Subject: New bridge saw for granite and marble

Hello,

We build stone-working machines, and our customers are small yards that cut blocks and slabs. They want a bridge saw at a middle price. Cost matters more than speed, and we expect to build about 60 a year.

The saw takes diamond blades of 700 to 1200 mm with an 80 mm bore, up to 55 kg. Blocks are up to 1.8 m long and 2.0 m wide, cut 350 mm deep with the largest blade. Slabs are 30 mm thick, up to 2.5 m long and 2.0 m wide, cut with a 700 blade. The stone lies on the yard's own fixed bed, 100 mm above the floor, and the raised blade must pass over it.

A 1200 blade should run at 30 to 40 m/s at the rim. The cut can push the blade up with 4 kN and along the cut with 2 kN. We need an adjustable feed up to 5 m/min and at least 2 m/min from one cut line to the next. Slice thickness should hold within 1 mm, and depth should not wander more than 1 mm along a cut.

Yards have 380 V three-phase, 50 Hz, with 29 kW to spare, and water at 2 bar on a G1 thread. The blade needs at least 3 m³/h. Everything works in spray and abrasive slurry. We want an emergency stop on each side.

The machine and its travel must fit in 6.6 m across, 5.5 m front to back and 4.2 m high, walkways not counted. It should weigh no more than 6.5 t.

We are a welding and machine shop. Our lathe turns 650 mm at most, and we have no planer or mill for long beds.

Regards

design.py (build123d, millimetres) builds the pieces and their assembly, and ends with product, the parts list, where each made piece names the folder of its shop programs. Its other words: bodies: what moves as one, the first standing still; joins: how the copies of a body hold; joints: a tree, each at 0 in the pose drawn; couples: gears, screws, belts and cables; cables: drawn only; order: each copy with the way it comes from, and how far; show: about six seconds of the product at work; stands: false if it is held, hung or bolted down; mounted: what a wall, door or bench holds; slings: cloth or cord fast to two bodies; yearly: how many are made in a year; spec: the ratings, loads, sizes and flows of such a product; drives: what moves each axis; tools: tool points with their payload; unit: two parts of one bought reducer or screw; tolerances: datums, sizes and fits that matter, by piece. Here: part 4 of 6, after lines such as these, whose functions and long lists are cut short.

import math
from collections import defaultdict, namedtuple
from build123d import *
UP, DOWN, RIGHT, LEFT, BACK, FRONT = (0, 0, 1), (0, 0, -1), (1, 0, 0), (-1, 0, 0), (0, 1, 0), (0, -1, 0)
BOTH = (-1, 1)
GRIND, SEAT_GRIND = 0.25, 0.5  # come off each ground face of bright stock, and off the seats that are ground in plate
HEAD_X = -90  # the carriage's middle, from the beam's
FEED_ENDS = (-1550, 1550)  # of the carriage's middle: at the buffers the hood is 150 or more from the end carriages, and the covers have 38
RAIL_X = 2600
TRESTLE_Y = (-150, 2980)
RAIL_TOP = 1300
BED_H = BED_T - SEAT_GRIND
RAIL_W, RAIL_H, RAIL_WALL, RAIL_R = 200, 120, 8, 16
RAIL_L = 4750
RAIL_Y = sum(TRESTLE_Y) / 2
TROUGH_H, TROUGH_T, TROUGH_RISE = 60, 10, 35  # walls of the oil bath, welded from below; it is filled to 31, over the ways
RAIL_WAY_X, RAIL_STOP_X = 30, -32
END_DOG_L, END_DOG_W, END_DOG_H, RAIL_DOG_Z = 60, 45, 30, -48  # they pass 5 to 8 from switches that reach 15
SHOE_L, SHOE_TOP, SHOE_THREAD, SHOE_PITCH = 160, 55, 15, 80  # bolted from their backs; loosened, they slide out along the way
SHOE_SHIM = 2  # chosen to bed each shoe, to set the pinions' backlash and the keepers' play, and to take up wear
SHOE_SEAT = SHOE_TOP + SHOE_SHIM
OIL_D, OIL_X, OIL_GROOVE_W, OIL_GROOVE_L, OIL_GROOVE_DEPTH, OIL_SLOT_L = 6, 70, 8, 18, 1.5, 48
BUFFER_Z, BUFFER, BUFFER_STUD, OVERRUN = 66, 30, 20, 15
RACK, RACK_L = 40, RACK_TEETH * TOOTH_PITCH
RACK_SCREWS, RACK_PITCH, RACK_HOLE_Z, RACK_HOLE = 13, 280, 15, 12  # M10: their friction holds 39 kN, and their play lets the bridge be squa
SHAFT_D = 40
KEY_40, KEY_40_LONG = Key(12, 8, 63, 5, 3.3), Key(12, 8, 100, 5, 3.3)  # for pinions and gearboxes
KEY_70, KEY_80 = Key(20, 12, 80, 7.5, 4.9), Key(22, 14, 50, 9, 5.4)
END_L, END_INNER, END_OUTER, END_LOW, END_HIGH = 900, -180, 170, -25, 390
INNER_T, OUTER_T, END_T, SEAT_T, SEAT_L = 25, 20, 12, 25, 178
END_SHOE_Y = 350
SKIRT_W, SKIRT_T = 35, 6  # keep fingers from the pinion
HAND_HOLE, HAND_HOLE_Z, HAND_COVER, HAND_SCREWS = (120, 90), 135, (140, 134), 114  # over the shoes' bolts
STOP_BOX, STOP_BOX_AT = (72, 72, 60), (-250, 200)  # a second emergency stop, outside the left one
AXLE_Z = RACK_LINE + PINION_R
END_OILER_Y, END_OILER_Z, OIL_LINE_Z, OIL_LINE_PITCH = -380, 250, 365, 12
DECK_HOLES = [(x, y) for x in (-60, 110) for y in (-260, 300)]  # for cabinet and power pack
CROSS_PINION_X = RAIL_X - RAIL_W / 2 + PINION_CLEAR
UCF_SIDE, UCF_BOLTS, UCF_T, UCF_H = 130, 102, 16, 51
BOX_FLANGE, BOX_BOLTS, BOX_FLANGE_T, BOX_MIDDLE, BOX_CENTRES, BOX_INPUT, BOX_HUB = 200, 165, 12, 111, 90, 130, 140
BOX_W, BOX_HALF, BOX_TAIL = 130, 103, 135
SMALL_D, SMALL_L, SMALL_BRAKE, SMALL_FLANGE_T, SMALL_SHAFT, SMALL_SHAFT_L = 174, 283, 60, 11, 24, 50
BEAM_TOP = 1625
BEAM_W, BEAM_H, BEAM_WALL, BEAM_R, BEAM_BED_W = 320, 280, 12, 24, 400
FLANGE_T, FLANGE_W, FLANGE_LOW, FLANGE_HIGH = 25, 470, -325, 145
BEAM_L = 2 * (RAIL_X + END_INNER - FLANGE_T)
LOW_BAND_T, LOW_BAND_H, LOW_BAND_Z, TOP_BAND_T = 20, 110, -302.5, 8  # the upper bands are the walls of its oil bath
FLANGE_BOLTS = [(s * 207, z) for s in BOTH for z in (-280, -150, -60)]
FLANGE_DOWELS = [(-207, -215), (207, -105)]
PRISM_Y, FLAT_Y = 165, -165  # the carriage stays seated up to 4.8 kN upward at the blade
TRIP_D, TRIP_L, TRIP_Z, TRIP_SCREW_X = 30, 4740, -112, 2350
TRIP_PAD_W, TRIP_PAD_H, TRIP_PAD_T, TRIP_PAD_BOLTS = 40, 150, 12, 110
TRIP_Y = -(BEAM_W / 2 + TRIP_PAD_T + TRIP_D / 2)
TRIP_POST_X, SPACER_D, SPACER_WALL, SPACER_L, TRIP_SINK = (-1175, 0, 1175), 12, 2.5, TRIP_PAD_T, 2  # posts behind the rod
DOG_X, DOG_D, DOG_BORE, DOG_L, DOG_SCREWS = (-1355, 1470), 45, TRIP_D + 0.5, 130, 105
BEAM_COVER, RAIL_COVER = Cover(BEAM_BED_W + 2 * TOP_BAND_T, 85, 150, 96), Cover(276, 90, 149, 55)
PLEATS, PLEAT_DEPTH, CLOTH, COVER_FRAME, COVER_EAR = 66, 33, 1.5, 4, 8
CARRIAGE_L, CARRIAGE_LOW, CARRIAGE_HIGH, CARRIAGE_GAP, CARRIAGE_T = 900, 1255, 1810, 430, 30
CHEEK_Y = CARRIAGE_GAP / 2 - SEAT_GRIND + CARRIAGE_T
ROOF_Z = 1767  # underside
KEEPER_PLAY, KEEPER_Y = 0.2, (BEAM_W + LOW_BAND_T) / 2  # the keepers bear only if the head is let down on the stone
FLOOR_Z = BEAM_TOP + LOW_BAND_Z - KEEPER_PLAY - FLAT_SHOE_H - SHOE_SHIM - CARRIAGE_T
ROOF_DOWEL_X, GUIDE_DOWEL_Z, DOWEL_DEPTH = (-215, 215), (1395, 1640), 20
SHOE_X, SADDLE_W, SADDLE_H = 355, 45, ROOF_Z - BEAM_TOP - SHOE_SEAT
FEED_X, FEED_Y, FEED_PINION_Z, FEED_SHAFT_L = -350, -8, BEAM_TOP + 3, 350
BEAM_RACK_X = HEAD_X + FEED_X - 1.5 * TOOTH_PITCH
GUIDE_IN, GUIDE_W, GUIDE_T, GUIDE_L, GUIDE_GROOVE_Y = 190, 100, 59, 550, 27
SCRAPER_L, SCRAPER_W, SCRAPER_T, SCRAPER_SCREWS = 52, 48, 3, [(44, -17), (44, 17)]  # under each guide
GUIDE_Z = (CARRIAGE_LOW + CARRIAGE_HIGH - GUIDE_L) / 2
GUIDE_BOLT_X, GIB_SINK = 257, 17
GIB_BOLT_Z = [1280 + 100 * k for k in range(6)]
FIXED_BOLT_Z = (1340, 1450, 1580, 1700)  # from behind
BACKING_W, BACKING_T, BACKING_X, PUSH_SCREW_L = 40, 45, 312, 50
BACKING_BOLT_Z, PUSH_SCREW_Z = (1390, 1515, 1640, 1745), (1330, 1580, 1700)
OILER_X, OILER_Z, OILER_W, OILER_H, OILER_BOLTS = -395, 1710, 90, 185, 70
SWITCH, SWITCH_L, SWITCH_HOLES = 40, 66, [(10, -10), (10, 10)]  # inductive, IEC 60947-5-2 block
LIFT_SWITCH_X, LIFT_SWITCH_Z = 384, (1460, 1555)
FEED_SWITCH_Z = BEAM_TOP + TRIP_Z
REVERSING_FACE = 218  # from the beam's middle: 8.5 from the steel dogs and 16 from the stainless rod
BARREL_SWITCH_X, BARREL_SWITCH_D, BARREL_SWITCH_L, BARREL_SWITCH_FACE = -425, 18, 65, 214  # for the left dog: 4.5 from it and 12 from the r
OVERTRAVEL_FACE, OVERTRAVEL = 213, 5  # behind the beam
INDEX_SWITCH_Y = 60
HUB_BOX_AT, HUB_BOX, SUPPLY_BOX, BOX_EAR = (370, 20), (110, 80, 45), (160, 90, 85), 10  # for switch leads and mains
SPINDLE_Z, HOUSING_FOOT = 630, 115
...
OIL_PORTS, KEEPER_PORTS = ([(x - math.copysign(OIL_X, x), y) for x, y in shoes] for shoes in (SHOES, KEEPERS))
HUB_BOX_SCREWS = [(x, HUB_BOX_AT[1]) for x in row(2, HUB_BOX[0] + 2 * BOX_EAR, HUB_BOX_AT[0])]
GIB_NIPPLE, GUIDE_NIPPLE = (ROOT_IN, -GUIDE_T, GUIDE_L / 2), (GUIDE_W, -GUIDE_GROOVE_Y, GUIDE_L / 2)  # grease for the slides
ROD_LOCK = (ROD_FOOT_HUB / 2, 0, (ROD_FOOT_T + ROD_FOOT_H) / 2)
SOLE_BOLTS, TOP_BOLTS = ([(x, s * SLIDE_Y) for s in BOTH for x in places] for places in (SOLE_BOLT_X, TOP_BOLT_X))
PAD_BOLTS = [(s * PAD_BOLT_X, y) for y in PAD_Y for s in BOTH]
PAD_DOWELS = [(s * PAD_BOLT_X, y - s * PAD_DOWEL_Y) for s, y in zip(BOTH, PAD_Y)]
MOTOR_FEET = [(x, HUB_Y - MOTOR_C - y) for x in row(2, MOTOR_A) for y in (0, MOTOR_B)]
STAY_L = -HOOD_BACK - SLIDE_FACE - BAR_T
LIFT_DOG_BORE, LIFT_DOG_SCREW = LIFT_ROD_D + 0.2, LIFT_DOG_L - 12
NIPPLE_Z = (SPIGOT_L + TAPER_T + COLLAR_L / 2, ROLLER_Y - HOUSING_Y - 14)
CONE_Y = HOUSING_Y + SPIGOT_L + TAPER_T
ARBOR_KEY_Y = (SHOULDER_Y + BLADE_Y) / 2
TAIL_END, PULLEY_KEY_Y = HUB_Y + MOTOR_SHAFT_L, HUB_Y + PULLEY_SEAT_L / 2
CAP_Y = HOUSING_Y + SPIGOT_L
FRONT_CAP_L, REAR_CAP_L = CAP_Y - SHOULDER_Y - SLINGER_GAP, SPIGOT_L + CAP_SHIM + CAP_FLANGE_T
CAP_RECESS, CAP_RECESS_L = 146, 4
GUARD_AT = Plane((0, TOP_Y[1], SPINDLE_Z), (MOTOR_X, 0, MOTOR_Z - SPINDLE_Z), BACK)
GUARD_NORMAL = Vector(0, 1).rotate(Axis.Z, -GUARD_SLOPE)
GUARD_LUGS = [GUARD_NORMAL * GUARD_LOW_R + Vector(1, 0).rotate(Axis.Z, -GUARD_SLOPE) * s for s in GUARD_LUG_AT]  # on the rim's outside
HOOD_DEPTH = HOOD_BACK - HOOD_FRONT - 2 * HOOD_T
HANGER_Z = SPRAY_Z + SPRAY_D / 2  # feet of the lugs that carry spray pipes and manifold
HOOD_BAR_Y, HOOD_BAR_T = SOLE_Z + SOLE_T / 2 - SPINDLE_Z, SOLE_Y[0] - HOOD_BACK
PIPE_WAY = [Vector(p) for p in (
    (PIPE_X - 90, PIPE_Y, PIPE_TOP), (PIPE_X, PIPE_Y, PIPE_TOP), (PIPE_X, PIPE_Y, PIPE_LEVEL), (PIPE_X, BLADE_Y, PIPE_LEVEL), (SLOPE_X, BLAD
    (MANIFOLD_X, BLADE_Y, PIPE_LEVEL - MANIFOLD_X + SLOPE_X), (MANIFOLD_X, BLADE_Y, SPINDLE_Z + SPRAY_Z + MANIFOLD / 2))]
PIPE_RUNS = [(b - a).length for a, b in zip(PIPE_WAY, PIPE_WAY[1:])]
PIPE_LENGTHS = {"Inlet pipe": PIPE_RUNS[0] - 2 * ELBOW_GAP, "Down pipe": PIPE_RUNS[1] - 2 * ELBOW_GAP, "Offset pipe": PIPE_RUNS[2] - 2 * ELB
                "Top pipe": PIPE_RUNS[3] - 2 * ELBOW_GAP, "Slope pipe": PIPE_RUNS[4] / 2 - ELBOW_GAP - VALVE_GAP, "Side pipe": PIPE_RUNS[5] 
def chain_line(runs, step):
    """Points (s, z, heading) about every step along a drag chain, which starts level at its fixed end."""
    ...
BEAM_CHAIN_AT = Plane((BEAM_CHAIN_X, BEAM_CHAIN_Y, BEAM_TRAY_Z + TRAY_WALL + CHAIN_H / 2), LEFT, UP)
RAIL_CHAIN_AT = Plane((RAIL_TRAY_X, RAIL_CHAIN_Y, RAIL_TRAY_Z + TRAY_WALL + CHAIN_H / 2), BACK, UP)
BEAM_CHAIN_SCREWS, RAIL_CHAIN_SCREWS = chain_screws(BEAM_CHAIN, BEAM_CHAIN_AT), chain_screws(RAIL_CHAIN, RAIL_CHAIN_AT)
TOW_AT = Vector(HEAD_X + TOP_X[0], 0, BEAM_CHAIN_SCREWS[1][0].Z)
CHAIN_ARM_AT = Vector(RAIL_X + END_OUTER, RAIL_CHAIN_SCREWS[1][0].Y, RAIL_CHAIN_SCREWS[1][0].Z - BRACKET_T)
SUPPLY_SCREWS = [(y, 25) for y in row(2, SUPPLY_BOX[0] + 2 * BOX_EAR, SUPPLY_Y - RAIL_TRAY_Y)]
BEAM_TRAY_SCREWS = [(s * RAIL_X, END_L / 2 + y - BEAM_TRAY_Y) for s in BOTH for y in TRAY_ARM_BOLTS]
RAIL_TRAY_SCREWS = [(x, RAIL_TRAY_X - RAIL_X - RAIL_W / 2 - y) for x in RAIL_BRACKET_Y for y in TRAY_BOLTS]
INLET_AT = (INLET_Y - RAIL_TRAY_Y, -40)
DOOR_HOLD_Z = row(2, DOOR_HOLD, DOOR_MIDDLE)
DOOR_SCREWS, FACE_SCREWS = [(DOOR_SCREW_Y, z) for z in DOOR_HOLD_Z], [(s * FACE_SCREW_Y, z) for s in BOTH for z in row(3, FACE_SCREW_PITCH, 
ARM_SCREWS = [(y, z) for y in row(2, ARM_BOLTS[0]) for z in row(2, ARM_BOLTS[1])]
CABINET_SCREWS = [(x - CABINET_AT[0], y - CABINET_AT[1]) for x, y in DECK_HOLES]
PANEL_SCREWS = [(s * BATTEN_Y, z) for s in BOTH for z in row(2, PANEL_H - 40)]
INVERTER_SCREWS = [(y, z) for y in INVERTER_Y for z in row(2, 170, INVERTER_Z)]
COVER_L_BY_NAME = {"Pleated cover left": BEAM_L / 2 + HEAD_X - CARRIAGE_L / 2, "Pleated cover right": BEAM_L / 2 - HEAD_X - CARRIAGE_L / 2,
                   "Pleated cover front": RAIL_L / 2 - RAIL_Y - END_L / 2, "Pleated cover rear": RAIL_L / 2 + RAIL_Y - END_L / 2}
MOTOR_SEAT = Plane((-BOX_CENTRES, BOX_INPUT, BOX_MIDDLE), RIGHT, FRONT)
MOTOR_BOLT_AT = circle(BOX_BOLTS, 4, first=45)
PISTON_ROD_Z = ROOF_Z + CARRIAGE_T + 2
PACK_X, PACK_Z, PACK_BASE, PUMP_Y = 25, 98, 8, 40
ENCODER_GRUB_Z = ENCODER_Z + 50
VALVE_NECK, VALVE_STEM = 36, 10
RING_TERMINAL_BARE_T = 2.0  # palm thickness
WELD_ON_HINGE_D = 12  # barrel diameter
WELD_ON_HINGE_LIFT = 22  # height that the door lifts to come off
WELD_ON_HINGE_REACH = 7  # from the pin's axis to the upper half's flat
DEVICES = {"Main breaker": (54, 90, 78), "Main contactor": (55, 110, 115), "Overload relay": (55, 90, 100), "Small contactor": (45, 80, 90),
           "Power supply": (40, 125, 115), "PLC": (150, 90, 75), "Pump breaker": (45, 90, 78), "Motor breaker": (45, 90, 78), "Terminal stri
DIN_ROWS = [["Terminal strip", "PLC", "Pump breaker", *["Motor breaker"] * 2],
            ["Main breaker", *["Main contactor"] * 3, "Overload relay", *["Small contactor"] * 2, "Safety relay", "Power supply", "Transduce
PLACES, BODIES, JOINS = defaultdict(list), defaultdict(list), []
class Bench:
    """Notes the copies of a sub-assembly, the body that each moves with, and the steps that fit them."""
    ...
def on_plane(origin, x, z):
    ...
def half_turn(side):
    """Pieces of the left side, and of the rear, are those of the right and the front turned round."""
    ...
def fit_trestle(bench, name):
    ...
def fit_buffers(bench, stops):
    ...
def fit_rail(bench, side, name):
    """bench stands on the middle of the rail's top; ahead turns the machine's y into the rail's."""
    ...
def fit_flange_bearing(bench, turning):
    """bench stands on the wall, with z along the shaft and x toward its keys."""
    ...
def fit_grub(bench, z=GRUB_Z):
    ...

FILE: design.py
def key_name(key):
    return f"Key {key.w}x{key.h}x{key.length}"


def fit_key(bench, d, key, z):
    bench.fit(key_name(key), Pos(d / 2 - key.shaft, 0, z), RIGHT, 20)


def fit_pinion(bench, way, travel, then=None):
    bench.fit("Pinion", way=way, travel=travel)
    bench.screw("Set screw M8x12", [(-SHAFT_FIT / 2 - 12, 0, PINION_SCREW_Z)], LEFT, then)


def fit_gearbox(bench, drive, turning, key_turn, travel):
    """bench stands on the gearbox's flange."""
    seat = MOTOR_SEAT.location
    bench.put([bench.copy(f"{drive} gearbox"), bench.copy(f"{drive} gearbox cap", aim((-BOX_CENTRES, 8 - BOX_HALF, BOX_MIDDLE), FRONT)),
               bench.copy(f"{drive} worm wheel", Pos(0, 0, BOX_MIDDLE - BOX_HUB / 2) * Rot(0, 0, key_turn), turning),
               bench.copy(f"{drive} worm", seat * Rot(0, 0, MOTOR_TURN[drive]), f"{drive.lower()} rotor")], UP, travel)
    for x, y, z in circle(BOX_BOLTS, 4, BOX_FLANGE_T):
        bench.screw("Hex bolt M10x25", [(x, y, z)], UP, (2 * x, 2 * y, 0) if y < 1 else (200, 0, 0))


def fit_travel_motor(bench, drive):
    seat = bench.at(MOTOR_SEAT.location * Rot(0, 0, MOTOR_TURN[drive]))
    seat.put([seat.copy(f"{drive} motor"), seat.copy(f"{drive} rotor", body=f"{drive.lower()} rotor")], DOWN, 100)
    for x, y, _ in MOTOR_BOLT_AT:
        seat.screw("Hex bolt M10x25", [(x, y, -SMALL_FLANGE_T)], DOWN, (x / 2, y / 2, 0))


MOTOR_TURN = {"Feed": 0, "Index": 90}  # terminal boxes up


def fit_switch(bench):
    bench.fit("Limit switch", travel=60)
    bench.screw("Cap screw M5x50", [(x, y, SWITCH) for x, y in SWITCH_HOLES], UP)


def fit_end_dog(bench):
    bench.fit("End dog", way=RIGHT)
    bench.screw("Sunk screw M8x55", END_DOG_HOLES[0].points, RIGHT)


def fit_oiler(bench):
    bench.put([bench.copy("Oiler"), bench.copy("Oiler lever", Pos(0, 0, 62))])
    bench.screw("Cap screw M6x16", [(x, y, 4) for x, y in OILER_EARS], UP)


def axle(x):
    """On the cross shaft, in an end carriage's own frame; the keys face down."""
    return on_plane((x, 0, AXLE_Z), DOWN, RIGHT)

def build_end_carriage(side):
    jig = Bench("bridge", END_AT[side])
    inner = jig.fit("Inner plate", Pos(END_INNER, 0, 0))
    seats = [jig.fit("Shoe seat", Pos(0, s * END_SHOE_Y, SHOE_SEAT + SEAT_T * (s < 0)) * Rot(90 - 90 * s, 0, 0), RIGHT, weld=[inner]) for s in BOTH]
    outer = jig.fit("Idle plate" if side > 0 else "Drive plate", Pos(END_OUTER - OUTER_T, 0, 0), RIGHT, weld=seats)
    walls = [jig.fit("End wall", Pos(0, s * (END_L - END_T) / 2, 0), (0, s, 0), weld=[inner, outer]) for s in BOTH]
    for x, plate in ((END_INNER + INNER_T, inner), (END_OUTER - OUTER_T - SKIRT_W, outer)):
        jig.fit("Skirt", Pos(x, 0, END_LOW + SKIRT_T), DOWN, weld=[plate])
    jig.fit("Deck plate", Pos(0, 0, END_HIGH), weld=[inner, outer, *walls])
    jig.fit("Tray arm", Pos(0, side * END_L / 2, BEAM_TRAY_Z - RAIL_TOP) * Rot(0, 0, 90 * side), (0, side, 0), weld=[walls[side > 0]])
    if side > 0:
        jig.fit("Chain arm", Pos(CHAIN_ARM_AT - Vector(RAIL_X, 0, RAIL_TOP)), RIGHT, weld=[outer])
    bearing = jig.at(axle(END_INNER + INNER_T))
    bearing.put([bearing.copy("Flange bearing"), bearing.copy("Bearing insert", body="cross shaft")], UP, 60, (250, 0, 0))
    for point in square(UCF_BOLTS, UCF_T):
        bearing.screw("Hex bolt M14x35", [point], UP, (250, 0, 0), UCF_H)
    for s in BOTH:
        fit_shoe(jig.at(Pos(RAIL_WAY_X, s * END_SHOE_Y, SHOE_SEAT) * Rot(0, 0, 90 * s)), "Flat shoe" if side > 0 else "Prism shoe", SEAT_T, (0, 300 * s, 0))
        cover = jig.at(on_plane((END_INNER, s * END_SHOE_Y, HAND_HOLE_Z), FRONT, LEFT))
        cover.fit("Hand hole cover", travel=60)
        cover.screw("Button screw M6x12", [(0, y, SHEET) for y in row(2, HAND_SCREWS)], UP)
    fit_oiler(jig.at(on_plane((END_OUTER, END_OILER_Y, END_OILER_Z), BACK, RIGHT)))
    for y, z in FLANGE_DOWELS:
        jig.fit("Dowel 12x40", aim((END_INNER + 20, y, BEAM_RISE + z), LEFT), LEFT, 40, press=[inner])
    return jig


def fit_shoe(bench, piece, t, then=None):
    """bench stands on the shoe's seat, and the bolts come through the t that lies behind it."""
    bench.fit("Shoe shim", way=DOWN, travel=150)
    bench.fit(piece, Pos(0, 0, -SHOE_SHIM), DOWN, 150)
    bench.screw(f"Hex bolt M10x{t + SHOE_THREAD:g}", [(x, 0, t) for x in SHOE_SCREW_X], UP, then, 12)


def build_bridge():
    jig = Bench("bridge")
    top = jig.at(Pos(0, 0, BEAM_TOP))
    beam = top.fit("Beam")
    bed = top.fit("Beam bed", weld=[beam])
    for s in BOTH:
        top.fit("Lower band", Pos(0, s * KEEPER_Y, LOW_BAND_Z), (0, s, 0), weld=[beam])
        top.fit("Upper band", Pos(0, s * (BEAM_BED_W + TOP_BAND_T) / 2, TROUGH_RISE - TROUGH_H), (0, s, 0), weld=[bed])
    for s in BOTH:
        top.at(half_turn(s)).fit("Beam flange", Pos(BEAM_L / 2, 0, 0), RIGHT, weld=[beam, bed])
    stops = [Pos(end + s * (CARRIAGE_L / 2 + OVERRUN + BUFFER), FEED_Y, SEAT_GRIND) * half_turn(s) for s, end in zip(BOTH, FEED_ENDS)]
    for stop in stops:
        top.fit("End stop", stop, weld=[bed])
    for piece, y in (("Prism way", PRISM_Y), ("Flat way", FLAT_Y)):
        top.fit(piece, Pos(0, y, 0) * half_turn(math.copysign(1, y)))
        top.screw("Cap screw M10x30", [(*screw, -BED_H) for screw in BEAM_WAY_SCREWS[y]], DOWN, (0, y, 0), 8)
    top.fit("Rack", Pos(BEAM_RACK_X, BEAM_RACK_Y, RACK / 2) * Rot(90, 0, 0))
    top.screw("Cap screw M10x50", [(x, BEAM_RACK_Y - RACK_HOLE_Z, RACK) for x in row(RACK_SCREWS, RACK_PITCH, BEAM_RACK_X)], UP)
    fit_buffers(top, stops)

    shaft = Bench("cross shaft")
    tube = shaft.fit("Torque tube", on_plane((0, 0, RAIL_TOP + AXLE_Z), DOWN, RIGHT))
    for side, piece in ((-1, "Drive journal"), (1, "Idle journal")):
        shaft.at(END_AT[side] * axle(JOURNAL_X - RAIL_X)).fit(piece, travel=100, weld=[tube])
    for side, name in ((-1, "left end carriage"), (1, "right end carriage")):
        end = jig.at(END_AT[side])
        end.mount(name, build_end_carriage(side), RIGHT, 700)
        end.screw("Cap screw M16x50", [(END_INNER - FLANGE_T, y, BEAM_RISE + z) for y, z in FLANGE_BOLTS], LEFT)
        if side < 0:
            jig.mount("cross shaft", shaft, RIGHT, 6000)
    for side in BOTH:
        turning = jig.at(END_AT[side], "cross shaft")
        fit_grub(turning.at(axle(END_INNER + INNER_T)))
        fit_key(turning.at(axle(JOURNAL_X - RAIL_X)), SHAFT_D, KEY_40, CROSS_KEY)
        fit_pinion(turning.at(axle(CROSS_PINION_X - RAIL_X)), UP, 520)
    fit_key(jig.at(END_AT[-1] * axle(JOURNAL_X - RAIL_X), "cross shaft"), SHAFT_D, KEY_40_LONG, DRIVE_JOURNAL.keys[KEY_40_LONG])
    fit_gearbox(drive := jig.at(END_AT[-1] * axle(END_OUTER)), "Index", "cross shaft", 0, 250)
    fit_travel_motor(drive, "Index")
    idle = jig.at(END_AT[1] * axle(END_OUTER))
    fit_flange_bearing(idle, "cross shaft")
    fit_grub(idle.at(body="cross shaft"))
    idle.put([idle.copy("Encoder"), idle.copy("Encoder hub", body="cross shaft")], UP, 150)
    idle.screw("Cap screw M6x12", [(-ENCODER_ARM, 0, 2)], UP)
    fit_grub(idle.at(body="cross shaft"), ENCODER_GRUB_Z)
    for s in BOTH:
        fit_switch(jig.at(END_AT[1] * on_plane((INDEX_SWITCH_X, s * INDEX_SWITCH_Y, END_LOW), RIGHT, DOWN)))

    for s in BOTH:
        top.fit("Trip rod pad", Pos(s * TRIP_SCREW_X, -BEAM_W / 2, TRIP_Z), FRONT)
    top.screw("Hex bolt M12x25", [(x, y - TRIP_PAD_T, z) for x, y, z in TRIP_PAD_AT], FRONT)
    top.put([top.copy("Spacer", aim((x, -BEAM_W / 2, TRIP_Z), FRONT)) for x in TRIP_POST_X], FRONT, 50)
    rod = top.aside().at(Pos(0, TRIP_Y, TRIP_Z))
    rod.fit("Trip rod")
    for s, x in zip(BOTH, DOG_X):
        rod.fit("Trip dog", on_plane((x, 0, 0), UP, RIGHT), (s, 0, 0), 1200)
        for way in BOTH:
            rod.screw("Hex bolt M6x20", [(screw, 0, way * (TRIP_D / 2 + 20)) for screw in row(2, DOG_SCREWS, x)], (0, 0, way))
    top.mount("trip rod", rod, FRONT, 200)
    top.screw("Cap screw M8x40", [(s * TRIP_SCREW_X, TRIP_Y - TRIP_D / 2, TRIP_Z) for s in BOTH], FRONT)
    top.screw("Sunk screw M6x50", [(x, TRIP_Y - TRIP_D / 2 + TRIP_SINK, TRIP_Z) for x in TRIP_POST_X], FRONT, clear=5)
    for x in BEAM_DOG_X:
        fit_end_dog(top.at(on_plane((x, BEAM_W / 2, TRIP_Z), BACK, UP)))
    return jig


def fit_carriage(line):
    """line stands on the floor under the carriage's middle."""
    jig = line.aside()
    roof = jig.fit("Carriage roof", Pos(0, 0, ROOF_Z))
    for x, y in SHOES:
        jig.fit("Saddle", Pos(x, y, ROOF_Z) * half_turn(-x / SHOE_X), DOWN, weld=[roof])
    for s in BOTH:
        jig.at(half_turn(s)).fit("Wiper plate", Pos(CARRIAGE_L / 2, 0, BEAM_TOP), RIGHT, weld=[roof])
    for x, y in SHOES:
        fit_shoe(jig.at(Pos(x, y, BEAM_TOP + SHOE_SEAT) * half_turn(-x / SHOE_X)), "Prism shoe" if y == PRISM_Y else "Flat shoe", SADDLE_H + CARRIAGE_T)
    for s in BOTH:
        for x in ROOF_DOWEL_X:
            jig.fit("Dowel 12x40", aim((x, s * (CARRIAGE_GAP / 2 - DOWEL_DEPTH), ROOF_Z + CARRIAGE_T / 2), (0, s, 0)), (0, s, 0), 40, press=[roof])
    bearing = jig.at(on_plane((FEED_X, FEED_Y, ROOF_Z), RIGHT, DOWN))
    fit_flange_bearing(bearing, "feed pinion")
    shaft = jig.at(Pos(FEED_X, FEED_Y, FEED_PINION_Z) * half_turn(-1), "feed pinion")
    shaft.fit("Feed shaft", travel=400)
    fit_grub(bearing.at(body="feed pinion"))
    for key, z in FEED_SHAFT.keys.items():
        fit_key(shaft, SHAFT_D, key, z)
    fit_pinion(shaft, DOWN, 100, (-300, 0, -150))
    fit_gearbox(drive := jig.at(Pos(FEED_X, FEED_Y, ROOF_Z + CARRIAGE_T)), "Feed", "feed pinion", 180, 250)
    fit_travel_motor(drive, "Feed")
    jig.fit("Rod foot", Pos(0, 0, ROOF_Z + CARRIAGE_T))
    jig.screw("Cap screw M12x40", circle(ROD_FOOT_BOLTS, 4, ROOF_Z + CARRIAGE_T + ROD_FOOT_T, 45), UP)
    jig.fit("Switch junction box", Pos(*HUB_BOX_AT, ROOF_Z + CARRIAGE_T))
    jig.screw("Button screw M5x12", [(x, y, ROOF_Z + CARRIAGE_T + 4) for x, y in HUB_BOX_SCREWS], UP)
    line.mount("carriage roof", jig)

    floor = line.aside()
    floor.fit("Carriage floor", Pos(0, 0, FLOOR_Z))
    for x, y in KEEPERS:
        fit_shoe(floor.at(Pos(x, y, FLOOR_Z + CARRIAGE_T) * half_turn(-x / SHOE_X) * Rot(180, 0, 0)), "Flat shoe", CARRIAGE_T)
    floor.screw("Grease nipple", [(x, y, FLOOR_Z) for x, y in KEEPER_PORTS], DOWN)
    for side, name in ((1, "Front"), (-1, "Rear")):
        face = line.at(half_turn(side) * Pos(0, -CHEEK_Y, 0))
        cheek = face.aside()
        cheek.fit(f"{name} cheek", Pos(0, 0, CARRIAGE_LOW))
        bar = cheek.aside()
        guide = bar.fit("Fixed guide", place := Pos(-GUIDE_IN, SEAT_GRIND, GUIDE_Z + GUIDE_L) * Rot(0, 180, 0))
        for z in GUIDE_DOWEL_Z:
            bar.fit("Dowel 12x40", aim((-GUIDE_BOLT_X, SEAT_GRIND - DOWEL_DEPTH, z), BACK), BACK, 40, press=[guide])
        bar.at(place).screw("Grease nipple", [GUIDE_NIPPLE], RIGHT)
        cheek.mount(f"{name.lower()} guide", bar, FRONT)
        cheek.screw("Cap screw M16x55", [(-GUIDE_BOLT_X, CARRIAGE_T, z) for z in FIXED_BOLT_Z], BACK)
        face.mount(f"{name.lower()} cheek", cheek, FRONT)
        if side > 0:
            line.mount("carriage floor", floor, BACK, 2, (0, 0, -600))
        face.screw("Sunk screw M12x50", [(x, SEAT_GRIND, z) for x, z in CHEEK_SCREWS], FRONT)


def fit_slides(line):
    """Each slide enters its fixed guide from the side; the gib closes on it."""
    for side, name, switch_face in ((1, "Front", REVERSING_FACE), (-1, "Rear", OVERTRAVEL_FACE)):
        line.at(half_turn(side), "head").fit(f"{name} slide", Pos(0, -SLIDE_Y, SLIDE_Z) * Rot(90, 0, 0), RIGHT, 60, (0, -200, 0))
        face = line.at(half_turn(side) * Pos(0, -CHEEK_Y, 0))
        seat = face.at(Pos(0, SEAT_GRIND, 0))
        seat.fit("Gib", Pos(GUIDE_IN, 0, GUIDE_Z), RIGHT, 40, (0, -200, 0))
        seat.screw("Cap screw M16x65", [(GUIDE_BOLT_X, GIB_SINK - GUIDE_T, z) for z in GIB_BOLT_Z], FRONT)
        seat.fit("Backing bar", Pos(BACKING_X, 0, GUIDE_Z), FRONT)
        seat.screw("Cap screw M12x70", [(BACKING_X, -BACKING_T, z) for z in BACKING_BOLT_Z], FRONT)
        for z in PUSH_SCREW_Z:
            push = seat.aside()
            push.screw(f"Hex bolt M12x{PUSH_SCREW_L}", [(GUIDE_IN + GUIDE_W + PUSH_SCREW_L, -BACKING_T / 2, z)], RIGHT)
            push.fit("Lock nut M12", aim((BACKING_X + BACKING_W / 2, -BACKING_T / 2, z), RIGHT), LEFT, PUSH_SCREW_L)
            face.mount(f"{name.lower()} push screw at {z}", push, RIGHT, PUSH_SCREW_L)
        for s in BOTH:
            end = seat.at(on_plane((s * GUIDE_IN, -GUIDE_GROOVE_Y, GUIDE_Z), (s, 0, 0), DOWN))
            end.fit("Slide wiper", way=RIGHT, travel=80)
            end.fit("Wiper clamp", Pos(0, 0, SCRAPER_T), RIGHT, 80)
            end.screw("Button screw M5x12", [(x, y, SCRAPER_T + SHEET) for x, y in SCRAPER_SCREWS], UP)
        seat.at(Pos(GUIDE_IN, 0, GUIDE_Z)).screw("Grease nipple", [GIB_NIPPLE], FRONT)
        fit_switch(face.at(on_plane((CARRIAGE_L / 2, CHEEK_Y - switch_face, FEED_SWITCH_Z), FRONT, RIGHT)))
    for z in LIFT_SWITCH_Z:
        fit_switch(line.at(on_plane((LIFT_SWITCH_X, -CHEEK_Y, z), RIGHT, FRONT)))
    switch = line.at(aim((BARREL_SWITCH_X, -BARREL_SWITCH_FACE, FEED_SWITCH_Z), FRONT))
    switch.fit("Barrel switch", travel=80)
    switch.fit("Switch nut", Pos(0, 0, CHEEK_Y - BARREL_SWITCH_FACE), travel=80)
    fit_oiler(line.at(on_plane((OILER_X, -CHEEK_Y, OILER_Z), RIGHT, FRONT)))


def rearward(y, x=0, z=SPINDLE_Z):
    return on_plane((x, y, z), LEFT, BACK)


def forward(y):
    return on_plane((0, y, SPINDLE_Z), RIGHT, FRONT)


def build_spindle_unit(head):
    shaft = head.aside().at(body="spindle")
    spindle = shaft.fit("Spindle", rearward(NOSE_Y))
    tail = shaft.fit("Pulley shaft", rearward(JOINT_Y), BACK, 120, weld=[spindle])
    for place, way in ((rearward(CONE_Y - TAPER_T), FRONT), (forward(CONE_Y + COLLAR_L + TAPER_T), BACK)):
        shaft.put([cone := shaft.copy("Taper cone", place), shaft.copy("Taper cup", place, "head")], way, 700)
        JOINS.append([cone, spindle, "press"])

    jig = head.aside()
    turning = jig.at(body="spindle")
    housing = jig.fit("Spindle housing", rearward(HOUSING_Y))
    jig.mount("spindle", shaft, FRONT, 900)
    jig.put([inner := turning.copy("Roller inner ring", rearward(ROLLER_Y)), jig.copy("Roller outer ring", rearward(ROLLER_Y))], BACK, 300)
    JOINS.append([inner, tail, "press"])
    turning.fit("Seal sleeve", rearward(ROLLER_Y + ROLLER_T), BACK)
    turning.fit("Front sleeve", rearward(SHOULDER_Y), FRONT)
    for name, place in (("Front", forward(CAP_Y)), ("Rear", rearward(HOUSING_Y + HOUSING_L - SPIGOT_L))):
        jig.at(place).fit("Cap shim", Pos(0, 0, SPIGOT_L))
        cap = jig.aside().at(place)
        cap.fit(f"{name} seal", Pos(0, 0, CAP_RECESS_L + 0.5), DOWN, 40, press=[cap.fit(f"{name} cap")])
        jig.at(place).mount(f"{name.lower()} cap", cap, UP, 300)
        jig.at(place).screw("Cap screw M10x40", circle(CAP_BOLTS, 6, REAR_CAP_L, 30), UP)
    jig.screw("Grease nipple", [(-HOUSING_BOSS / 2, HOUSING_Y + z, SPINDLE_Z) for z in NIPPLE_Z], LEFT)
    for s, (x, y), pad in zip(BOTH, PAD_DOWELS, PAD_Y):
        jig.fit("Dowel 12x40", Pos(x, y, PAD_Z - DOWEL_DEPTH), UP, 40, press=[housing])
        jig.fit("Pad shim", Pos(0, pad, PAD_Z) * half_turn(-s), UP, 60)
    jig.fit("Bottom plate", Pos(0, 0, SOLE_Z))
    jig.screw("Cap screw M16x50", [(x, y, SOLE_Z + SOLE_T) for x, y in PAD_BOLTS], UP)
    return jig


def fit_pulley(bench, piece):
    bench.fit(piece, travel=200)
    bench.fit("End washer", Pos(0, 0, PULLEY_SEAT_L), travel=100)
    bench.fit("Lock washer M20", Pos(0, 0, PULLEY_SEAT_L + END_WASHER_T), travel=100)
    bench.screw("Hex bolt M20x50", [(0, 0, PULLEY_SEAT_L + END_WASHER_T + LOCK_WASHER_T)], UP)


def guard_lugs(inset=SHEET):
    """Each lug's foot on the guard's back, with x through the rim."""
    return [on_plane((p.X - inset * GUARD_NORMAL.X, s * (p.Y - inset * GUARD_NORMAL.Y), 0), (GUARD_NORMAL.X, s * GUARD_NORMAL.Y, 0), UP) for s in BOTH for p in GUARD_LUGS]


def fit_head(head):
    top, face = head.aside(), TOP_FACE
    plate = top.fit("Top plate", Pos(0, 0, TOP_Z))
    top.fit("Top rim", Pos(TOP_X[0], TOP_Y[0], RIM_TOP), FRONT, weld=[plate])
    head.mount("top plate", top)
    head.screw("Cap screw M16x55", [(x, y, face) for x, y in TOP_BOLTS], UP)
    head.put([head.copy("Cylinder barrel", Pos(0, 0, face)), head.copy("Piston rod", Pos(0, 0, PISTON_ROD_Z), "carriage")], UP, 600)
    head.screw("Cap screw M12x50", square(BARREL_BOLTS, face + BARREL_FLANGE_T), UP)
    head.at(Pos(0, 0, ROOF_Z + CARRIAGE_T), "carriage").screw("Set screw M8x20", [ROD_LOCK], RIGHT, (600, 0, 200))
    rod = head.aside().at(Pos(*LIFT_ROD_AT, 0))
    rod.fit("Lift trip rod", Pos(0, 0, face - 5))
    rod.screw("Nut M12", [(0, 0, TOP_Z - ISO[12].nut_h)], UP)
    for z, flip in zip(LIFT_DOG_Z[::-1], (0, 180)):
        dog = rod.at(Pos(0, 0, z) * Rot(flip, 0, 0) * Pos(0, 0, -LIFT_DOG_L / 2))
        rod.put([dog.copy("Lift dog")], DOWN, 1300)
        dog.screw("Cap screw M6x25", [(LIFT_ROD_D / 2 + 25, 0, LIFT_DOG_SCREW)], RIGHT)
    head.mount("lift trip rod", rod, DOWN, 30, (0, -200, 0))
    head.mount("spindle unit", build_spindle_unit(head), DOWN, 200)
    head.screw("Cap screw M16x50", [(x, y, SOLE_Z) for x, y in SOLE_BOLTS], DOWN)

    base = MOTOR_Z - MOTOR_H
    head.put([head.copy(f"Stud M20x{JACK_L}", Pos(x, y, JACK_LOW + JACK_L)) for x, y in JACKS], UP, 100)
    head.screw("Lock nut M20", [(x, y, TOP_Z) for x, y in JACKS], DOWN)
    head.put([head.copy("Lock nut M20", Pos(x, y, base - BASE_T - THIN_NUT)) for x, y in JACKS], UP, 130)
    head.fit("Motor base", Pos(MOTOR_X, 0, base - BASE_T))
    head.screw("Lock nut M20", [(x, y, base) for x, y in JACKS], UP)
    motor = head.at(rearward(HUB_Y, MOTOR_X, MOTOR_Z))
    head.put([motor.copy("Main motor"), motor.copy("Main rotor", body="main rotor")], UP, 400)
    for x, y in MOTOR_FEET:
        head.fit("Lock washer M16", Pos(MOTOR_X + x, y, base + MOTOR_FOOT_T), UP, 5, outward := (math.copysign(45, x), 0, 0))
        head.screw("Hex bolt M16x40", [(MOTOR_X + x, y, base + MOTOR_FOOT_T + LOCK_WASHER_T)], UP, outward)

    guard = head.at(GUARD_AT.location)
    back = guard.aside()
    plate = back.fit("Guard back")
    for place in guard_lugs():
        back.fit("Lug", Pos(0, 0, HOOD_T) * place, weld=[plate])
    guard.mount("guard back", back)
    head.screw("Button screw M8x16", [(x, TOP_Y[1] + HOOD_T, z) for x, z in GUARD_SCREWS], BACK)
    driven = head.at(rearward(HUB_Y), "spindle")
    fit_key(driven, TAIL_SEAT, KEY_70, PULLEY_KEY_Y - HUB_Y)
    fit_pulley(driven, "Spindle pulley")
    fit_pulley(motor.at(body="main rotor"), "Motor pulley")
    for z in GROOVE_Z:
        head.steps.append({"put": [guard.copy("V-belt", Pos(0, 0, HUB_Y + z - TOP_Y[1]))], "in_place": "wound"})
    lid, depth = guard.aside(), HOOD_T + GUARD_DEPTH
    for flip in (Pos(0, 0, HOOD_T), Pos(0, 0, depth) * Rot(180, 0, 0)):
        guard.at(flip).fit("Guard rim", way=BACK)
    plate = lid.fit("Guard lid", Pos(0, 0, depth))
    for place in guard_lugs():
        lid.fit("Lug", Pos(0, 0, depth) * place * Rot(180, 0, 0), DOWN, weld=[plate])
    lid.fit("Lug", Pos(GUARD_CENTRES + GUARD_TOP_R + LUG_T, 0, depth) * Rot(180, 0, 0), DOWN, weld=[plate])
    guard.mount("guard lid", lid)
    for place in guard_lugs(0):
        guard.at(place).screw("Button screw M6x8", [(0, 0, HOOD_T + LUG_HOLE), (0, 0, depth - LUG_HOLE)], RIGHT)

    head.fit("Tow bracket", Pos(TOP_X[0], 0, TOW_AT.Z), LEFT, 40, (0, 0, 300))
    head.screw("Hex bolt M10x25", [(TOP_X[0] - TOW_T, y, TOP_Z + TOP_T / 2) for y in TOW_BOLT_Y], LEFT)
    for z in BAR_Z:
        head.fit("Cover bar", Pos(0, -SLIDE_FACE, z), FRONT)
        head.screw("Hex bolt M8x40", [(s * BAR_BOLT_X, -SLIDE_FACE - BAR_T, z) for s in BOTH], FRONT)
    cover = head.aside()
    sheet = cover.fit("Front cover", Pos(0, -SLIDE_FACE, COVER_Z[0]))
    for z in CLIP_Z:
        cover.fit("Clinch nut M4", aim((PIPE_X - CLIP_FOOT, SHEET - COVER_Y, z), BACK), BACK, 80, press=[sheet])
    head.mount("front cover", cover, FRONT, 300)
    for s in BOTH:
        head.screw("Button screw M6x12", [(s * COVER_W / 2, -SLIDE_FACE - BAR_T / 2, z) for z in BAR_Z], (s, 0, 0))


def fit_hood(head):
    hood, turning = head.at(forward(HOOD_BACK)), head.at(body="spindle")
    stays = [(s * STAY_X, BAR_Z[0] - SPINDLE_Z) for s in BOTH]
    hood.put([hood.copy("Hood stay", Pos(x, y, -STAY_L)) for x, y in stays], UP, 100)
    shell = hood.aside()
    sheet = shell.fit("Hood back")
    rim = shell.fit("Hood rim", Pos(0, 0, HOOD_T), weld=[sheet])
    bar = shell.fit("Hood bar", Pos(0, HOOD_BAR_Y, 0), DOWN, weld=[sheet])
    for s in BOTH:
        shell.fit("Back rib", Pos(s * BACK_RIB_X, HOOD_BAR_Y + HOOD_BAR_H / 2, 0), DOWN, weld=[sheet, bar])
    hook_bolt = Pos(0, HOOD_HIGH, HOOD_T + HOOD_DEPTH - LUG_HOLE) * Rot(0, 0, 90)
    shell.fit("Lug", hook_bolt * Pos(-HOOD_T, 0, -LUG_HOLE), FRONT, 100, weld=[rim])
    shell.fit("Clinch nut M4", aim((HOOD_W / 2 - HOOD_T, SIDE_CLIP_Z, HOOD_T + HOOD_DEPTH / 2 + CLIP_FOOT), LEFT), LEFT, 20, (0, 0, 100), press=[rim])
    hood.mount("hood", shell)
    hood.screw("Hex bolt M10x60", [(x, HOOD_BAR_Y, HOOD_T) for x in HOOD_BOLT_X], UP)
    hood.screw("Hex bolt M10x70", [(x, y, HOOD_T) for x, y in stays], UP)
    fit_key(turning.at(rearward(ARBOR_KEY_Y)), ARBOR, KEY_80, 0)
    turning.fit("Inner flange", rearward(BLADE_Y), FRONT)
    turning.fit("Outer flange", forward(BLADE_Y), FRONT)
    turning.fit("Spindle nut", forward(BLADE_Y - OUTER_FLANGE_L), FRONT, 100)

    middle, inside = HOOD_T + HOOD_DEPTH / 2, HOOD_T + HOOD_DEPTH
    spray = hood.aside()
    manifold = spray.fit("Manifold", on_plane((MANIFOLD_X, SPRAY_Z, middle), RIGHT, BACK))
    tabs = row(2, 2 * LUG_W + 20, middle)
    for z in tabs:
        spray.fit("Lug", on_plane((HOOD_W / 2, HANGER_Z, z), LEFT, BACK), BACK, weld=[manifold])
    spray.screw("Screw plug M20", [(MANIFOLD_X, SPRAY_Z, middle + MANIFOLD_L / 2)], UP)
    adapter = spray.fit("Pipe adapter", aim((MANIFOLD_X, SPRAY_Z + MANIFOLD / 2, middle), BACK), BACK, 80)
    hood.mount("manifold", spray, FRONT, 200)
    hood.screw("Button screw M6x10", [(HOOD_W / 2 - HOOD_T, HANGER_Z + LUG_HOLE, z) for z in tabs], LEFT)
    for s, name in zip(BOTH, ("rear", "front")):
        jig = hood.aside()
        along = jig.at(on_plane((SPRAY_END, SPRAY_Z, middle + s * SPRAY_Y), (0, 0, -s), RIGHT))
        jig.fit("Lug", on_plane((HANGER_X, HANGER_Z, middle + s * HOOD_DEPTH / 2), (0, 0, s), BACK), BACK, weld=[along.fit("Spray pipe")])
        along.screw("Screw plug M12", [(0, 0, 0)], DOWN)
        along.fit("O-ring", Pos(0, 0, O_GROOVE_Z + O_GROOVE_W / 2), UP, 20)
        hood.mount(f"{name} spray pipe", jig, LEFT, SPRAY_SPIGOT, (0, -200, 0))
    hood.screw("Button screw M6x10", [(HANGER_X, HANGER_Z + LUG_HOLE, 0)], DOWN)

    front = hood.aside()
    plate = front.fit("Hood front", Pos(0, 0, inside))
    lugs = [Pos(x, y, inside) * Rot(0, 0, turn) for x, y, turn in HOOD_LUGS]
    for place in lugs:
        front.fit("Lug", place * Pos(-HOOD_T, 0, 0) * Rot(180, 0, 0), DOWN, weld=[plate])
    front.fit("Hood hook", on_plane((-HOOK_W / 2, HOOD_HIGH, inside + HOOD_T), DOWN, RIGHT), BACK, weld=[plate])
    outside = front.at(Pos(0, 0, inside + HOOD_T))
    outside.fit("Hub disc", Pos(0, 0, HUB_L), weld=[outside.fit("Hub ring", weld=[plate])])
    ridge = (RIB_LEGS[0] - RIB_T) / math.sqrt(2)
    tilt = math.degrees(math.atan((RIB_LEGS[0] - RIB_LEGS[1]) / math.sqrt(2) / RIB_L))
    for turn in RIB_ANGLES:
        outside.fit("Hood rib", Rot(0, 0, turn) * Pos(HUB_D / 2, 0, 0) * Rot(0, tilt, 0) * Pos(0, 0, ridge) * Rot(45, 0, 0), weld=[plate])
    hood.mount("hood front", front, BACK, HOOK_LIP + 2, (0, 0, 300))
    hood.at(hook_bolt).screw("Hex bolt M6x12", [(HOOD_T, 0, 0)], RIGHT)
    for place in lugs:
        hood.at(place).screw("Button screw M6x10", [(0, 0, -LUG_HOLE)], RIGHT)
    hood.screw("Button screw M6x10", [(HANGER_X, HANGER_Z + LUG_HOLE, inside + HOOD_T)], UP)
    return adapter


def fit_water_pipe(head, adapter):
    """From the inlet down."""
    jig = head.aside()
    last = jig.fit("Flow switch", Pos(PIPE_WAY[0]))
    jig.fit("Hose clip", Pos(PIPE_WAY[0]) * on_plane((-6, 40, 0), UP, BACK), BACK, 40, clamp=[last])
    runs = [(b - a).normalized() for a, b in zip(PIPE_WAY, PIPE_WAY[1:])]
    clips = {"Down pipe": [Pos(PIPE_X, PIPE_Y, z) for z in CLIP_Z[::-1]], "Side pipe": [on_plane((MANIFOLD_X, BLADE_Y, SPINDLE_Z + SIDE_CLIP_Z), BACK, UP)]}
    for k, (piece, length) in enumerate(PIPE_LENGTHS.items()):
        start, way = PIPE_WAY[k], runs[k]
        last = jig.fit(piece, aim(start + way * ELBOW_GAP, way), way, 60, glue=[last])
        for place in clips.get(piece, ()):
            jig.fit("Pipe clip", place, way, length, clamp=[last])
        if piece == "Slope pipe":
            valve = jig.at(on_plane(start + way * PIPE_RUNS[k] / 2, (1, 0, 1), way))
            valve.put([body := valve.copy("Ball valve"), valve.copy("Valve handle", Pos(VALVE_NECK, 0, 0), "valve handle")], UP, 100)
            JOINS.append([body, last, "glue"])
            last = valve.fit(piece, Pos(0, 0, VALVE_GAP), UP, 60, glue=[body])
        if k + 1 < len(runs):
            bend = round(way.get_angle(runs[k + 1]))
            last = jig.fit(f"Elbow {bend}", on_plane(PIPE_WAY[k + 1], -way, runs[k + 1].cross(way)), way, 60, glue=[last])
    head.mount("water pipe", jig, UP, 30, (0, -400, 0))
    JOINS.append([last, adapter, "glue"])
    for place in sum(clips.values(), []):
        head.at(place).screw("Button screw M4x8", [(-CLIP_FOOT, CLIP_H - 3, 0)], FRONT)


def fit_operator(bench, piece, y, z):
    """bench stands on the inside of a wall or panel, whose x points out."""
    bench.fit(piece, aim((SHEET, y, z), RIGHT), RIGHT, 60)
    bench.fit("Isolator" if piece == "Isolator handle" else "Ring nut", on_plane((0, y, z), BACK, LEFT), LEFT, 60)


def fit_earth_stud(bench, t, then=None):
    """bench stands on bare metal, t thick, with its x toward the lead."""
    bench.screw("Hex bolt M8x25", [(0, 0, -t)], DOWN)
    for piece, z in (("Nut M8", 0), ("Earth tag", ISO[8].nut_h), ("Nut M8", ISO[8].nut_h + RING_TERMINAL_BARE_T)):
        bench.fit(piece, Pos(0, 0, z), UP, 100, then)

def fit_gland(bench, m, x, y):
    bench.fit(f"Gland M{m}", aim((x, y, -CABINET_FLOOR), DOWN), DOWN, 30)
    bench.fit(f"Gland nut M{m}", Pos(x, y, 0), UP, 100, (200, 0, 0))


def build_case(bench, name, depth, height):
    jig = bench.aside()
    floor = jig.fit(f"{name} floor", Pos(0, 0, -CABINET_FLOOR))
    wall = jig.fit(f"{name} wall", weld=[floor])
    roof = jig.fit(f"{name} roof", Pos(0, 0, height), weld=[wall])
    return jig, wall, jig.fit(f"{name} frame", Pos(depth / 2, 0, 0), RIGHT, weld=[floor, wall, roof])


CABINET_FRONT, CONSOLE_FRONT = CABINET_D / 2 + FRAME_T, CONSOLE_D / 2 + FRAME_T
HINGE_AXIS = Pos(0, 0, WELD_ON_HINGE_D / 2) * Rot(-90, 0, 0)
HINGES = [on_plane((CABINET_FRONT, DOOR_Y[1] + WELD_ON_HINGE_REACH, z), BACK, RIGHT) for z in DOOR_HOLD_Z]
DOOR_SCREW_BODIES = ("lower door screw", "upper door screw")


def fit_cabinet(bench):
    case, wall, frame = build_case(bench, "Cabinet", CABINET_D, CABINET_H)
    back = Pos(SHEET - CABINET_D / 2, 0, DOOR_MIDDLE)
    for s in BOTH:
        case.fit("Batten", back * Pos(0, s * BATTEN_Y, 0), RIGHT, 500, weld=[wall])
    for place in HINGES:
        case.fit("Hinge pin", place, RIGHT, weld=[frame])
        case.fit("Hinge ring", place, UP, 30)
    for m, y in GLANDS:
        fit_gland(case, m, GLAND_X, y)
    fit_earth_stud(case.at(Pos(*CABINET_EARTH, 0) * half_turn(-1)), CABINET_FLOOR, (-200, 0, 0))
    bench.mount("cabinet", case)
    bench.screw("Hex bolt M10x16", [(x, y, 0) for x, y in CABINET_SCREWS], UP)
    panel = bench.aside().at(back * Pos(BATTEN_T + PANEL_T, 0, 0))
    panel.fit("Mounting panel", Pos(-PANEL_T, 0, 0))
    for z, devices in zip(DIN_Z, DIN_ROWS):
        rail = panel.fit("DIN rail", Pos(0, 0, z), RIGHT)
        panel.screw("Button screw M4x6", [(1, y, z) for y in row(2, DIN_L - 20)], RIGHT)
        y = 20 - DIN_L / 2
        for piece in devices:
            place = Pos(0, y + DEVICES[piece][0] / 2, z)
            panel.fit(piece, place, RIGHT, 150, snap=[rail])
            y += DEVICES[piece][0] + 6
    for y in INVERTER_Y:
        panel.fit("Inverter", Pos(0, y, INVERTER_Z), RIGHT)
    panel.screw("Button screw M4x8", [(4, y, z) for y, z in INVERTER_SCREWS], RIGHT)
    bench.mount("switchgear", panel, RIGHT)
    bench.at(back).screw("Button screw M6x10", [(BATTEN_T + PANEL_T, y, z) for y, z in PANEL_SCREWS], RIGHT)
    fit_operator(bench.at(on_plane((GLAND_X, SHEET - CABINET_W / 2, ISOLATOR_Z), FRONT, UP)), "Isolator handle", 0, 0)

    door, inside = bench.aside().at(body="door"), CABINET_FRONT + DOOR_GAP
    leaf = door.fit("Cabinet door", Pos(inside, 0, 0))
    for z in DOOR_HOLD_Z:
        door.fit("Level door rib", Pos(inside, 0, z) * Rot(90, 0, 0), LEFT, weld=[leaf])
    for y in row(2, DOOR_RIB_L - DOOR_RIB_T):
        door.fit("Upright door rib", Pos(inside, y, DOOR_MIDDLE), LEFT, weld=[leaf])
    for place in HINGES:
        door.fit("Hinge socket", place, BACK, weld=[leaf])
    for y, z in DOOR_SCREWS:
        door.fit("Thick washer M8", aim((inside, y, z), LEFT), LEFT, 40, weld=[leaf])
    door.fit("Door seal", Pos(inside - DOOR_SEAL[1], 0, DOOR_MIDDLE), LEFT, glue=[leaf])
    fit_earth_stud(door.at(on_plane((inside, *DOOR_EARTH), DOWN, LEFT)), DOOR_T)
    bench.mount("cabinet door", door, UP, WELD_ON_HINGE_LIFT + 1, (300, 0, 0))
    for body, (y, z) in zip(DOOR_SCREW_BODIES, DOOR_SCREWS):
        bench.at(body=body).screw("Hex bolt M6x16", [(inside + DOOR_T, y, z)], RIGHT)


BUTTONS = [*["Green button"] * 6, "Red button", "Green button", "Red button", "Green button"]  # six jogs; blade and cycle, each off and on


def fit_console(bench):
    case, _, frame = build_case(bench, "Console", CONSOLE_D, CONSOLE_H)
    fit_gland(case, 32, 0, CONSOLE_GLAND_Y)
    case.fit("Face seal", Pos(CONSOLE_FRONT, 0, CONSOLE_H / 2), RIGHT, glue=[frame])
    bench.mount("console", case, RIGHT, 200)
    bench.screw("Button screw M6x12", [(SHEET - CONSOLE_D / 2, y, ARM_Z - CONSOLE_Z + z) for y, z in ARM_SCREWS], RIGHT)
    bench.put([bench.copy("Thick washer M5", aim((CONSOLE_FRONT, y, z), RIGHT)) for y, z in FACE_SCREWS], RIGHT, 20)
    face = bench.aside().at(Pos(CONSOLE_FRONT + FACE_GAP, 0, CONSOLE_H / 2))
    plate = face.fit("Console face", Pos(0, 0, -CONSOLE_H / 2))
    for piece, (y, z) in (("Ammeter", METER_AT[0]), ("Voltmeter", METER_AT[1]), ("Text display", DISPLAY_AT)):
        face.fit(piece, on_plane((SHEET, y, z), BACK, RIGHT), RIGHT, 80, snap=[plate])
    for piece, at in (("Emergency stop", STOP_AT), ("Feed knob", KNOB_AT), *zip(BUTTONS, BUTTON_AT)):
        fit_operator(face, piece, *at)
    bench.mount("console face", face, RIGHT, 200)
    bench.screw("Button screw M5x10", [(CONSOLE_FRONT + FACE_GAP + SHEET, y, z) for y, z in FACE_SCREWS], RIGHT)


SLINGS = []


def fit_cover(bench, piece, cover, moving):
    """bench stands at the cover's fixed end, on the trough walls."""
    SLINGS.append([bench.at(body=moving).fit(piece, travel=150), bench.body, moving])
    for body, x, way in ((bench.body, COVER_FRAME, RIGHT), (moving, COVER_L_BY_NAME[piece] - COVER_FRAME, LEFT)):
        bench.at(body=body).screw("Cap screw M6x12", [(x, y, z) for y, z in ears(cover, 0)], way)


def fit_chain(bench, piece, plane, screws, moving):
    bench.steps.append({"put": [name := bench.copy(piece, plane.location, moving)], "in_place": "wound"})
    SLINGS.append([name, bench.body, moving])
    for body, points in zip((bench.body, moving), screws):
        bench.at(body=body).screw("Button screw M5x12", [p + Vector(0, 0, 5) for p in points], UP)


END_AT = {side: Pos(side * RAIL_X, 0, RAIL_TOP) * half_turn(side) for side in BOTH}
CABINET_ON = END_AT[1] * Pos(*CABINET_AT, END_HIGH + END_T + CABINET_FLOOR)
CONSOLE_ON = Pos(CONSOLE_X, ARM_Y - ARM_T - CONSOLE_D / 2, CONSOLE_Z) * Rot(0, 0, -90)
PACK_ON = END_AT[-1] * Pos(0, 0, END_HIGH + END_T)


def build_machine():
    line = Bench("frame")
    for side, name in ((1, "right"), (-1, "left")):
        for y, where in zip(TRESTLE_Y, ("front", "rear")):
            posts = fit_trestle(line.at(Pos(side * RAIL_X, y, 0) * half_turn(side)), f"{name} {where} trestle")
            if (name, where) == ("right", "front"):
                line.fit("Console arm", Pos(CONSOLE_X, ARM_Y, ARM_Z), LEFT, weld=posts[:1])
        fit_rail(line.at(Pos(side * RAIL_X, RAIL_Y, RAIL_TOP) * half_turn(side)), side, f"{name} rail")
    for y in RAIL_DOG_Y:
        fit_end_dog(line.at(Pos(RAIL_X + RAIL_W / 2, RAIL_Y + y, RAIL_TOP + RAIL_DOG_Z)))
    tray = line.at(Pos(RAIL_TRAY_X, RAIL_TRAY_Y, RAIL_TRAY_Z) * Rot(0, 0, 90))
    tray.fit("Rail tray")
    tray.screw("Button screw M6x12", [(x, y, TRAY_WALL) for x, y in RAIL_TRAY_SCREWS], UP)
    tray.fit("Supply box", Pos(SUPPLY_Y - RAIL_TRAY_Y, SUPPLY_SCREWS[0][1], TRAY_WALL))
    tray.screw("Button screw M5x10", [(x, y, TRAY_WALL + 4) for x, y in SUPPLY_SCREWS], UP)
    fit_earth_stud(tray.at(Pos(*TRAY_EARTH, TRAY_WALL)), TRAY_WALL)
    inlet = tray.fit("Hose coupling", Pos(*INLET_AT, TRAY_WALL))
    tray.screw("Back nut", [(*INLET_AT, 0)], DOWN)
    tray.at(Pos(*INLET_AT, TRAY_WALL)).fit("Hose clip", on_plane((40, 0, 30), UP, RIGHT), RIGHT, 40, clamp=[inlet])

    line.mount("bridge", build_bridge())
    carriage, head, bridge = line.at(Pos(HEAD_X, 0, 0), "carriage"), line.at(Pos(HEAD_X, 0, 0), "head"), line.at(body="bridge")
    fit_carriage(carriage)
    fit_slides(carriage)
    fit_head(head)
    fit_water_pipe(head, fit_hood(head))

    bridge.fit("Beam tray", Pos(0, BEAM_TRAY_Y, BEAM_TRAY_Z), BACK)
    bridge.screw("Button screw M6x12", [(x, BEAM_TRAY_Y + y, BEAM_TRAY_Z + TRAY_WALL) for x, y in BEAM_TRAY_SCREWS], UP)
    pack = bridge.at(PACK_ON)
    pack.fit("Power pack")
    pack.screw("Cap screw M10x20", [(x, y, PACK_BASE) for x, y in DECK_HOLES], UP)
    fit_chain(bridge, "Drag chain on beam", BEAM_CHAIN_AT, BEAM_CHAIN_SCREWS, "head")
    fit_chain(line, "Drag chain on rail", RAIL_CHAIN_AT, RAIL_CHAIN_SCREWS, "bridge")
    for s, piece in zip(BOTH, ("Pleated cover left", "Pleated cover right")):
        fit_cover(bridge.at(Pos(s * BEAM_L / 2, 0, BEAM_TOP + TROUGH_RISE) * half_turn(-s)), piece, BEAM_COVER, "carriage")
    for side in BOTH:
        for s, piece in zip(BOTH, ("Pleated cover front", "Pleated cover rear")):
            fit_cover(line.at(Pos(side * RAIL_X, RAIL_Y + s * RAIL_L / 2, RAIL_TOP + TROUGH_RISE) * Rot(0, 0, -90 * s)), piece, RAIL_COVER, "bridge")
    fit_cabinet(bridge.at(CABINET_ON))
    fit_console(line.at(CONSOLE_ON))
    stop = bridge.at(END_AT[-1] * on_plane((END_OUTER, *STOP_BOX_AT), BACK, RIGHT))
    stop.fit("Stop box", travel=100)
    stop.screw("Button screw M5x12", [(x, 0, 4) for x in row(2, STOP_BOX[0] + 2 * BOX_EAR)], UP)
    stop.fit("Emergency stop", Pos(0, 0, STOP_BOX[2]), travel=60)
    return line.steps


ORDER = build_machine()


def copies(piece, shape):
    return [place * shape for place in PLACES[piece]]


# ---------------------------------------------------------------- cables and hoses

def on(copy, *point):
    """A point of a copy, in the machine."""
    piece, _, number = copy.rpartition("-")
    return (PLACES[piece][int(number) - 1] * Pos(*point)).position


def laid(body, d, *corners):
    """Points of a cable that runs through corners, bent at 3 d."""
    corners = [Vector(corner) for corner in corners]
    ways = [(b - a).normalized() for a, b in zip(corners, corners[1:])]
    points = [(corners[0], ways[0])]
    for corner, before, after in zip(corners[1:], ways, ways[1:]):
        reach = 3.1 * d * math.tan(math.radians(before.get_angle(after)) / 2) + 1
        points += [(corner - before * reach, before), (corner + after * reach, after)]
    return [[body, tuple(point), tuple(way)] for point, way in (*points, (corners[-1], ways[-1]))]


def back(points):
    return [[body, point, tuple(-Vector(way))] for body, point, way in points[::-1]]


def in_chain(runs, at, lane, fixed, moving):
    """Points along a drag chain from its fixed end; lane is the way across from its middle."""
    line = chain_line(runs, 300)
    return [[fixed if heading < 90 else moving, tuple(at.from_local_coords((s, 0, z)) + lane), tuple(at.x_dir * math.cos(t) + at.z_dir * math.sin(t))]
            for s, z, heading in line for t in [math.radians(heading)]]


def cable(d, *stretches, finish="black rubber"):
    return {"d": d, "finish": finish, "through": sum(stretches, [])}


def gland(k):
    return (CABINET_ON * Pos(GLAND_X, GLANDS[k][1], 0)).position


def terminal(device, across=0):
    """Under a device in the cabinet."""
    _, h, depth = DEVICES.get(device.rpartition("-")[0], (0, 150, 200))
    return on(device, 0.45 * depth, across, -h / 2)


def from_cabinet(k, d, end, drop, *corners):
    """From a terminal, drop under it, through gland k and on through corners."""
    hole, level = gland(k), end.Z - drop
    return laid("bridge", d, end, (end.X, end.Y, level), (hole.X, hole.Y, level), *corners)


TRAY_FLOOR, CHAIN_Z = BEAM_TRAY_Z + TRAY_WALL, BEAM_CHAIN_AT.origin.Z
TOW_Z, LOOP_Z = TOW_AT.Z + CHAIN_H / 2, 1520
RAIL_LANE_Z = RAIL_CHAIN_AT.origin.Z + 2 * RAIL_CHAIN[1][0]


def head(x, y, z):
    return HEAD_X + x, y, z


def along_beam(k, d, device, across, drop, level, y, *corners):
    """From the cabinet into the tray behind the beam."""
    hole, floor = gland(k), TRAY_FLOOR + d / 2 + 4
    return from_cabinet(k, d, terminal(device, across), drop, (hole.X, hole.Y, level), (hole.X, y, level), (BEAM_TRAY_L / 2, y, level), (BEAM_TRAY_L / 2 - 300, y, floor), *corners)


def up_to_head(y):
    return in_chain(BEAM_CHAIN, BEAM_CHAIN_AT, Vector(0, y - BEAM_CHAIN_Y), "bridge", "head")


def to_head(k, d, device, across, drop, level, y):
    return along_beam(k, d, device, across, drop, level, y, (BEAM_CHAIN_X + 250, y, TRAY_FLOOR + d / 2 + 4)) + up_to_head(y)


def up_to_bridge(x):
    return in_chain(RAIL_CHAIN, RAIL_CHAIN_AT, Vector(x - RAIL_TRAY_X, 0), "frame", "bridge")


def hanging(d, x, y, *corners):
    """From the chain's end on the head down to the carriage, in a loop that takes the lift."""
    return (laid("head", d, head(TOP_X[0] - 40, y, TOW_Z), head(x, y, TOW_Z), head(x, 450, TOW_Z - 40), head(x, 450, TOW_Z - 160))
            + laid("carriage", d, head(x, 450, LOOP_Z + 60), head(x, 450, LOOP_Z), *corners))


def to_left_end(k, device, across, drop, level, y, *corners, d=10):
    return cable(d, along_beam(k, d, device, across, drop, level, y, *corners))


def oil_hose(port_x, side_y, side_z, y, *corners):
    port = on("Power pack-1", port_x, 0, 160)
    turn = BEAM_CHAIN_X + 250
    return (laid("bridge", 12, port, port + Vector(0, 0, 70), (port.X, side_y, port.Z + 70), (port.X, side_y, side_z), (turn - 500, side_y, side_z), (turn - 200, side_y, 1570),
                 (turn, side_y, 1570), (turn, y, CHAIN_Z), (BEAM_CHAIN_X + 80, y, CHAIN_Z))
            + up_to_head(y) + laid("head", 12, head(TOP_X[0] - 40, y, TOW_Z), *corners))


def link(first, second, d, out, across=0):
    """Wires between the fronts of two devices in the cabinet."""
    a, b = (on(device, DEVICES.get(device.rpartition("-")[0], (0, 0, 145))[2], across, -10) for device in (first, second))
    x = CABINET_ON.position.X + out
    return cable(d, laid("bridge", d, a, (x, a.Y, a.Z), (x, b.Y, b.Z), b), finish="black plastic" if d > 3 else "blue plastic")


def switch_lead(k, end):
    """From the junction box over the roof and down in front of the cheek."""
    box, lane, y = on("Switch junction box-1", 14 * k - 28, -HUB_BOX[1] / 2, 30), 8 * k - 231, -CHEEK_Y - 65 - 8 * (k % 2)
    return cable(5, laid("carriage", 5, box, (box.X, lane, box.Z), (end.X, lane, box.Z), (end.X, y, box.Z), (end.X, y, end.Z), end))


def oil_line(k, port):
    x, y, z = OILER_X + 8 * k - 12, -125 - 8 * k, CARRIAGE_HIGH + 9
    lane = [(math.copysign(228, port[0]), along) for along in (y, port[1] - 30)] if port[1] > 0 else [(port[0] - 30, y)]
    return cable(4, laid("carriage", 4, head(x, -CHEEK_Y - 31, OILER_Z + OILER_H / 2 - 5), *[head(*corner, z) for corner in ((x, -CHEEK_Y - 31), (x, y), *lane, port)],
                         head(*port, ROOF_Z + CARRIAGE_T - 5)), finish="copper")


def end_oil_line(side, s, y):
    x, port = END_OUTER + 31, s * (END_SHOE_Y + OIL_X)
    corners = [(x, y, END_OILER_Z + OILER_H / 2 - 5), (x, y, OIL_LINE_Z), (RAIL_WAY_X, y, OIL_LINE_Z), (RAIL_WAY_X, port, OIL_LINE_Z), (RAIL_WAY_X, port, SHOE_SEAT + SEAT_T - 5)]
    return cable(4, laid("bridge", 4, *[(END_AT[side] * Pos(*corner)).position for corner in corners]), finish="copper")


def in_cabinet(*point):
    return (CABINET_ON * Pos(*point)).position


def earth(d, *stretches):
    return cable(d, *stretches, finish="#7fb81e plastic")


CONSOLE_GLAND = (CONSOLE_ON * Pos(0, CONSOLE_GLAND_Y, 0)).position
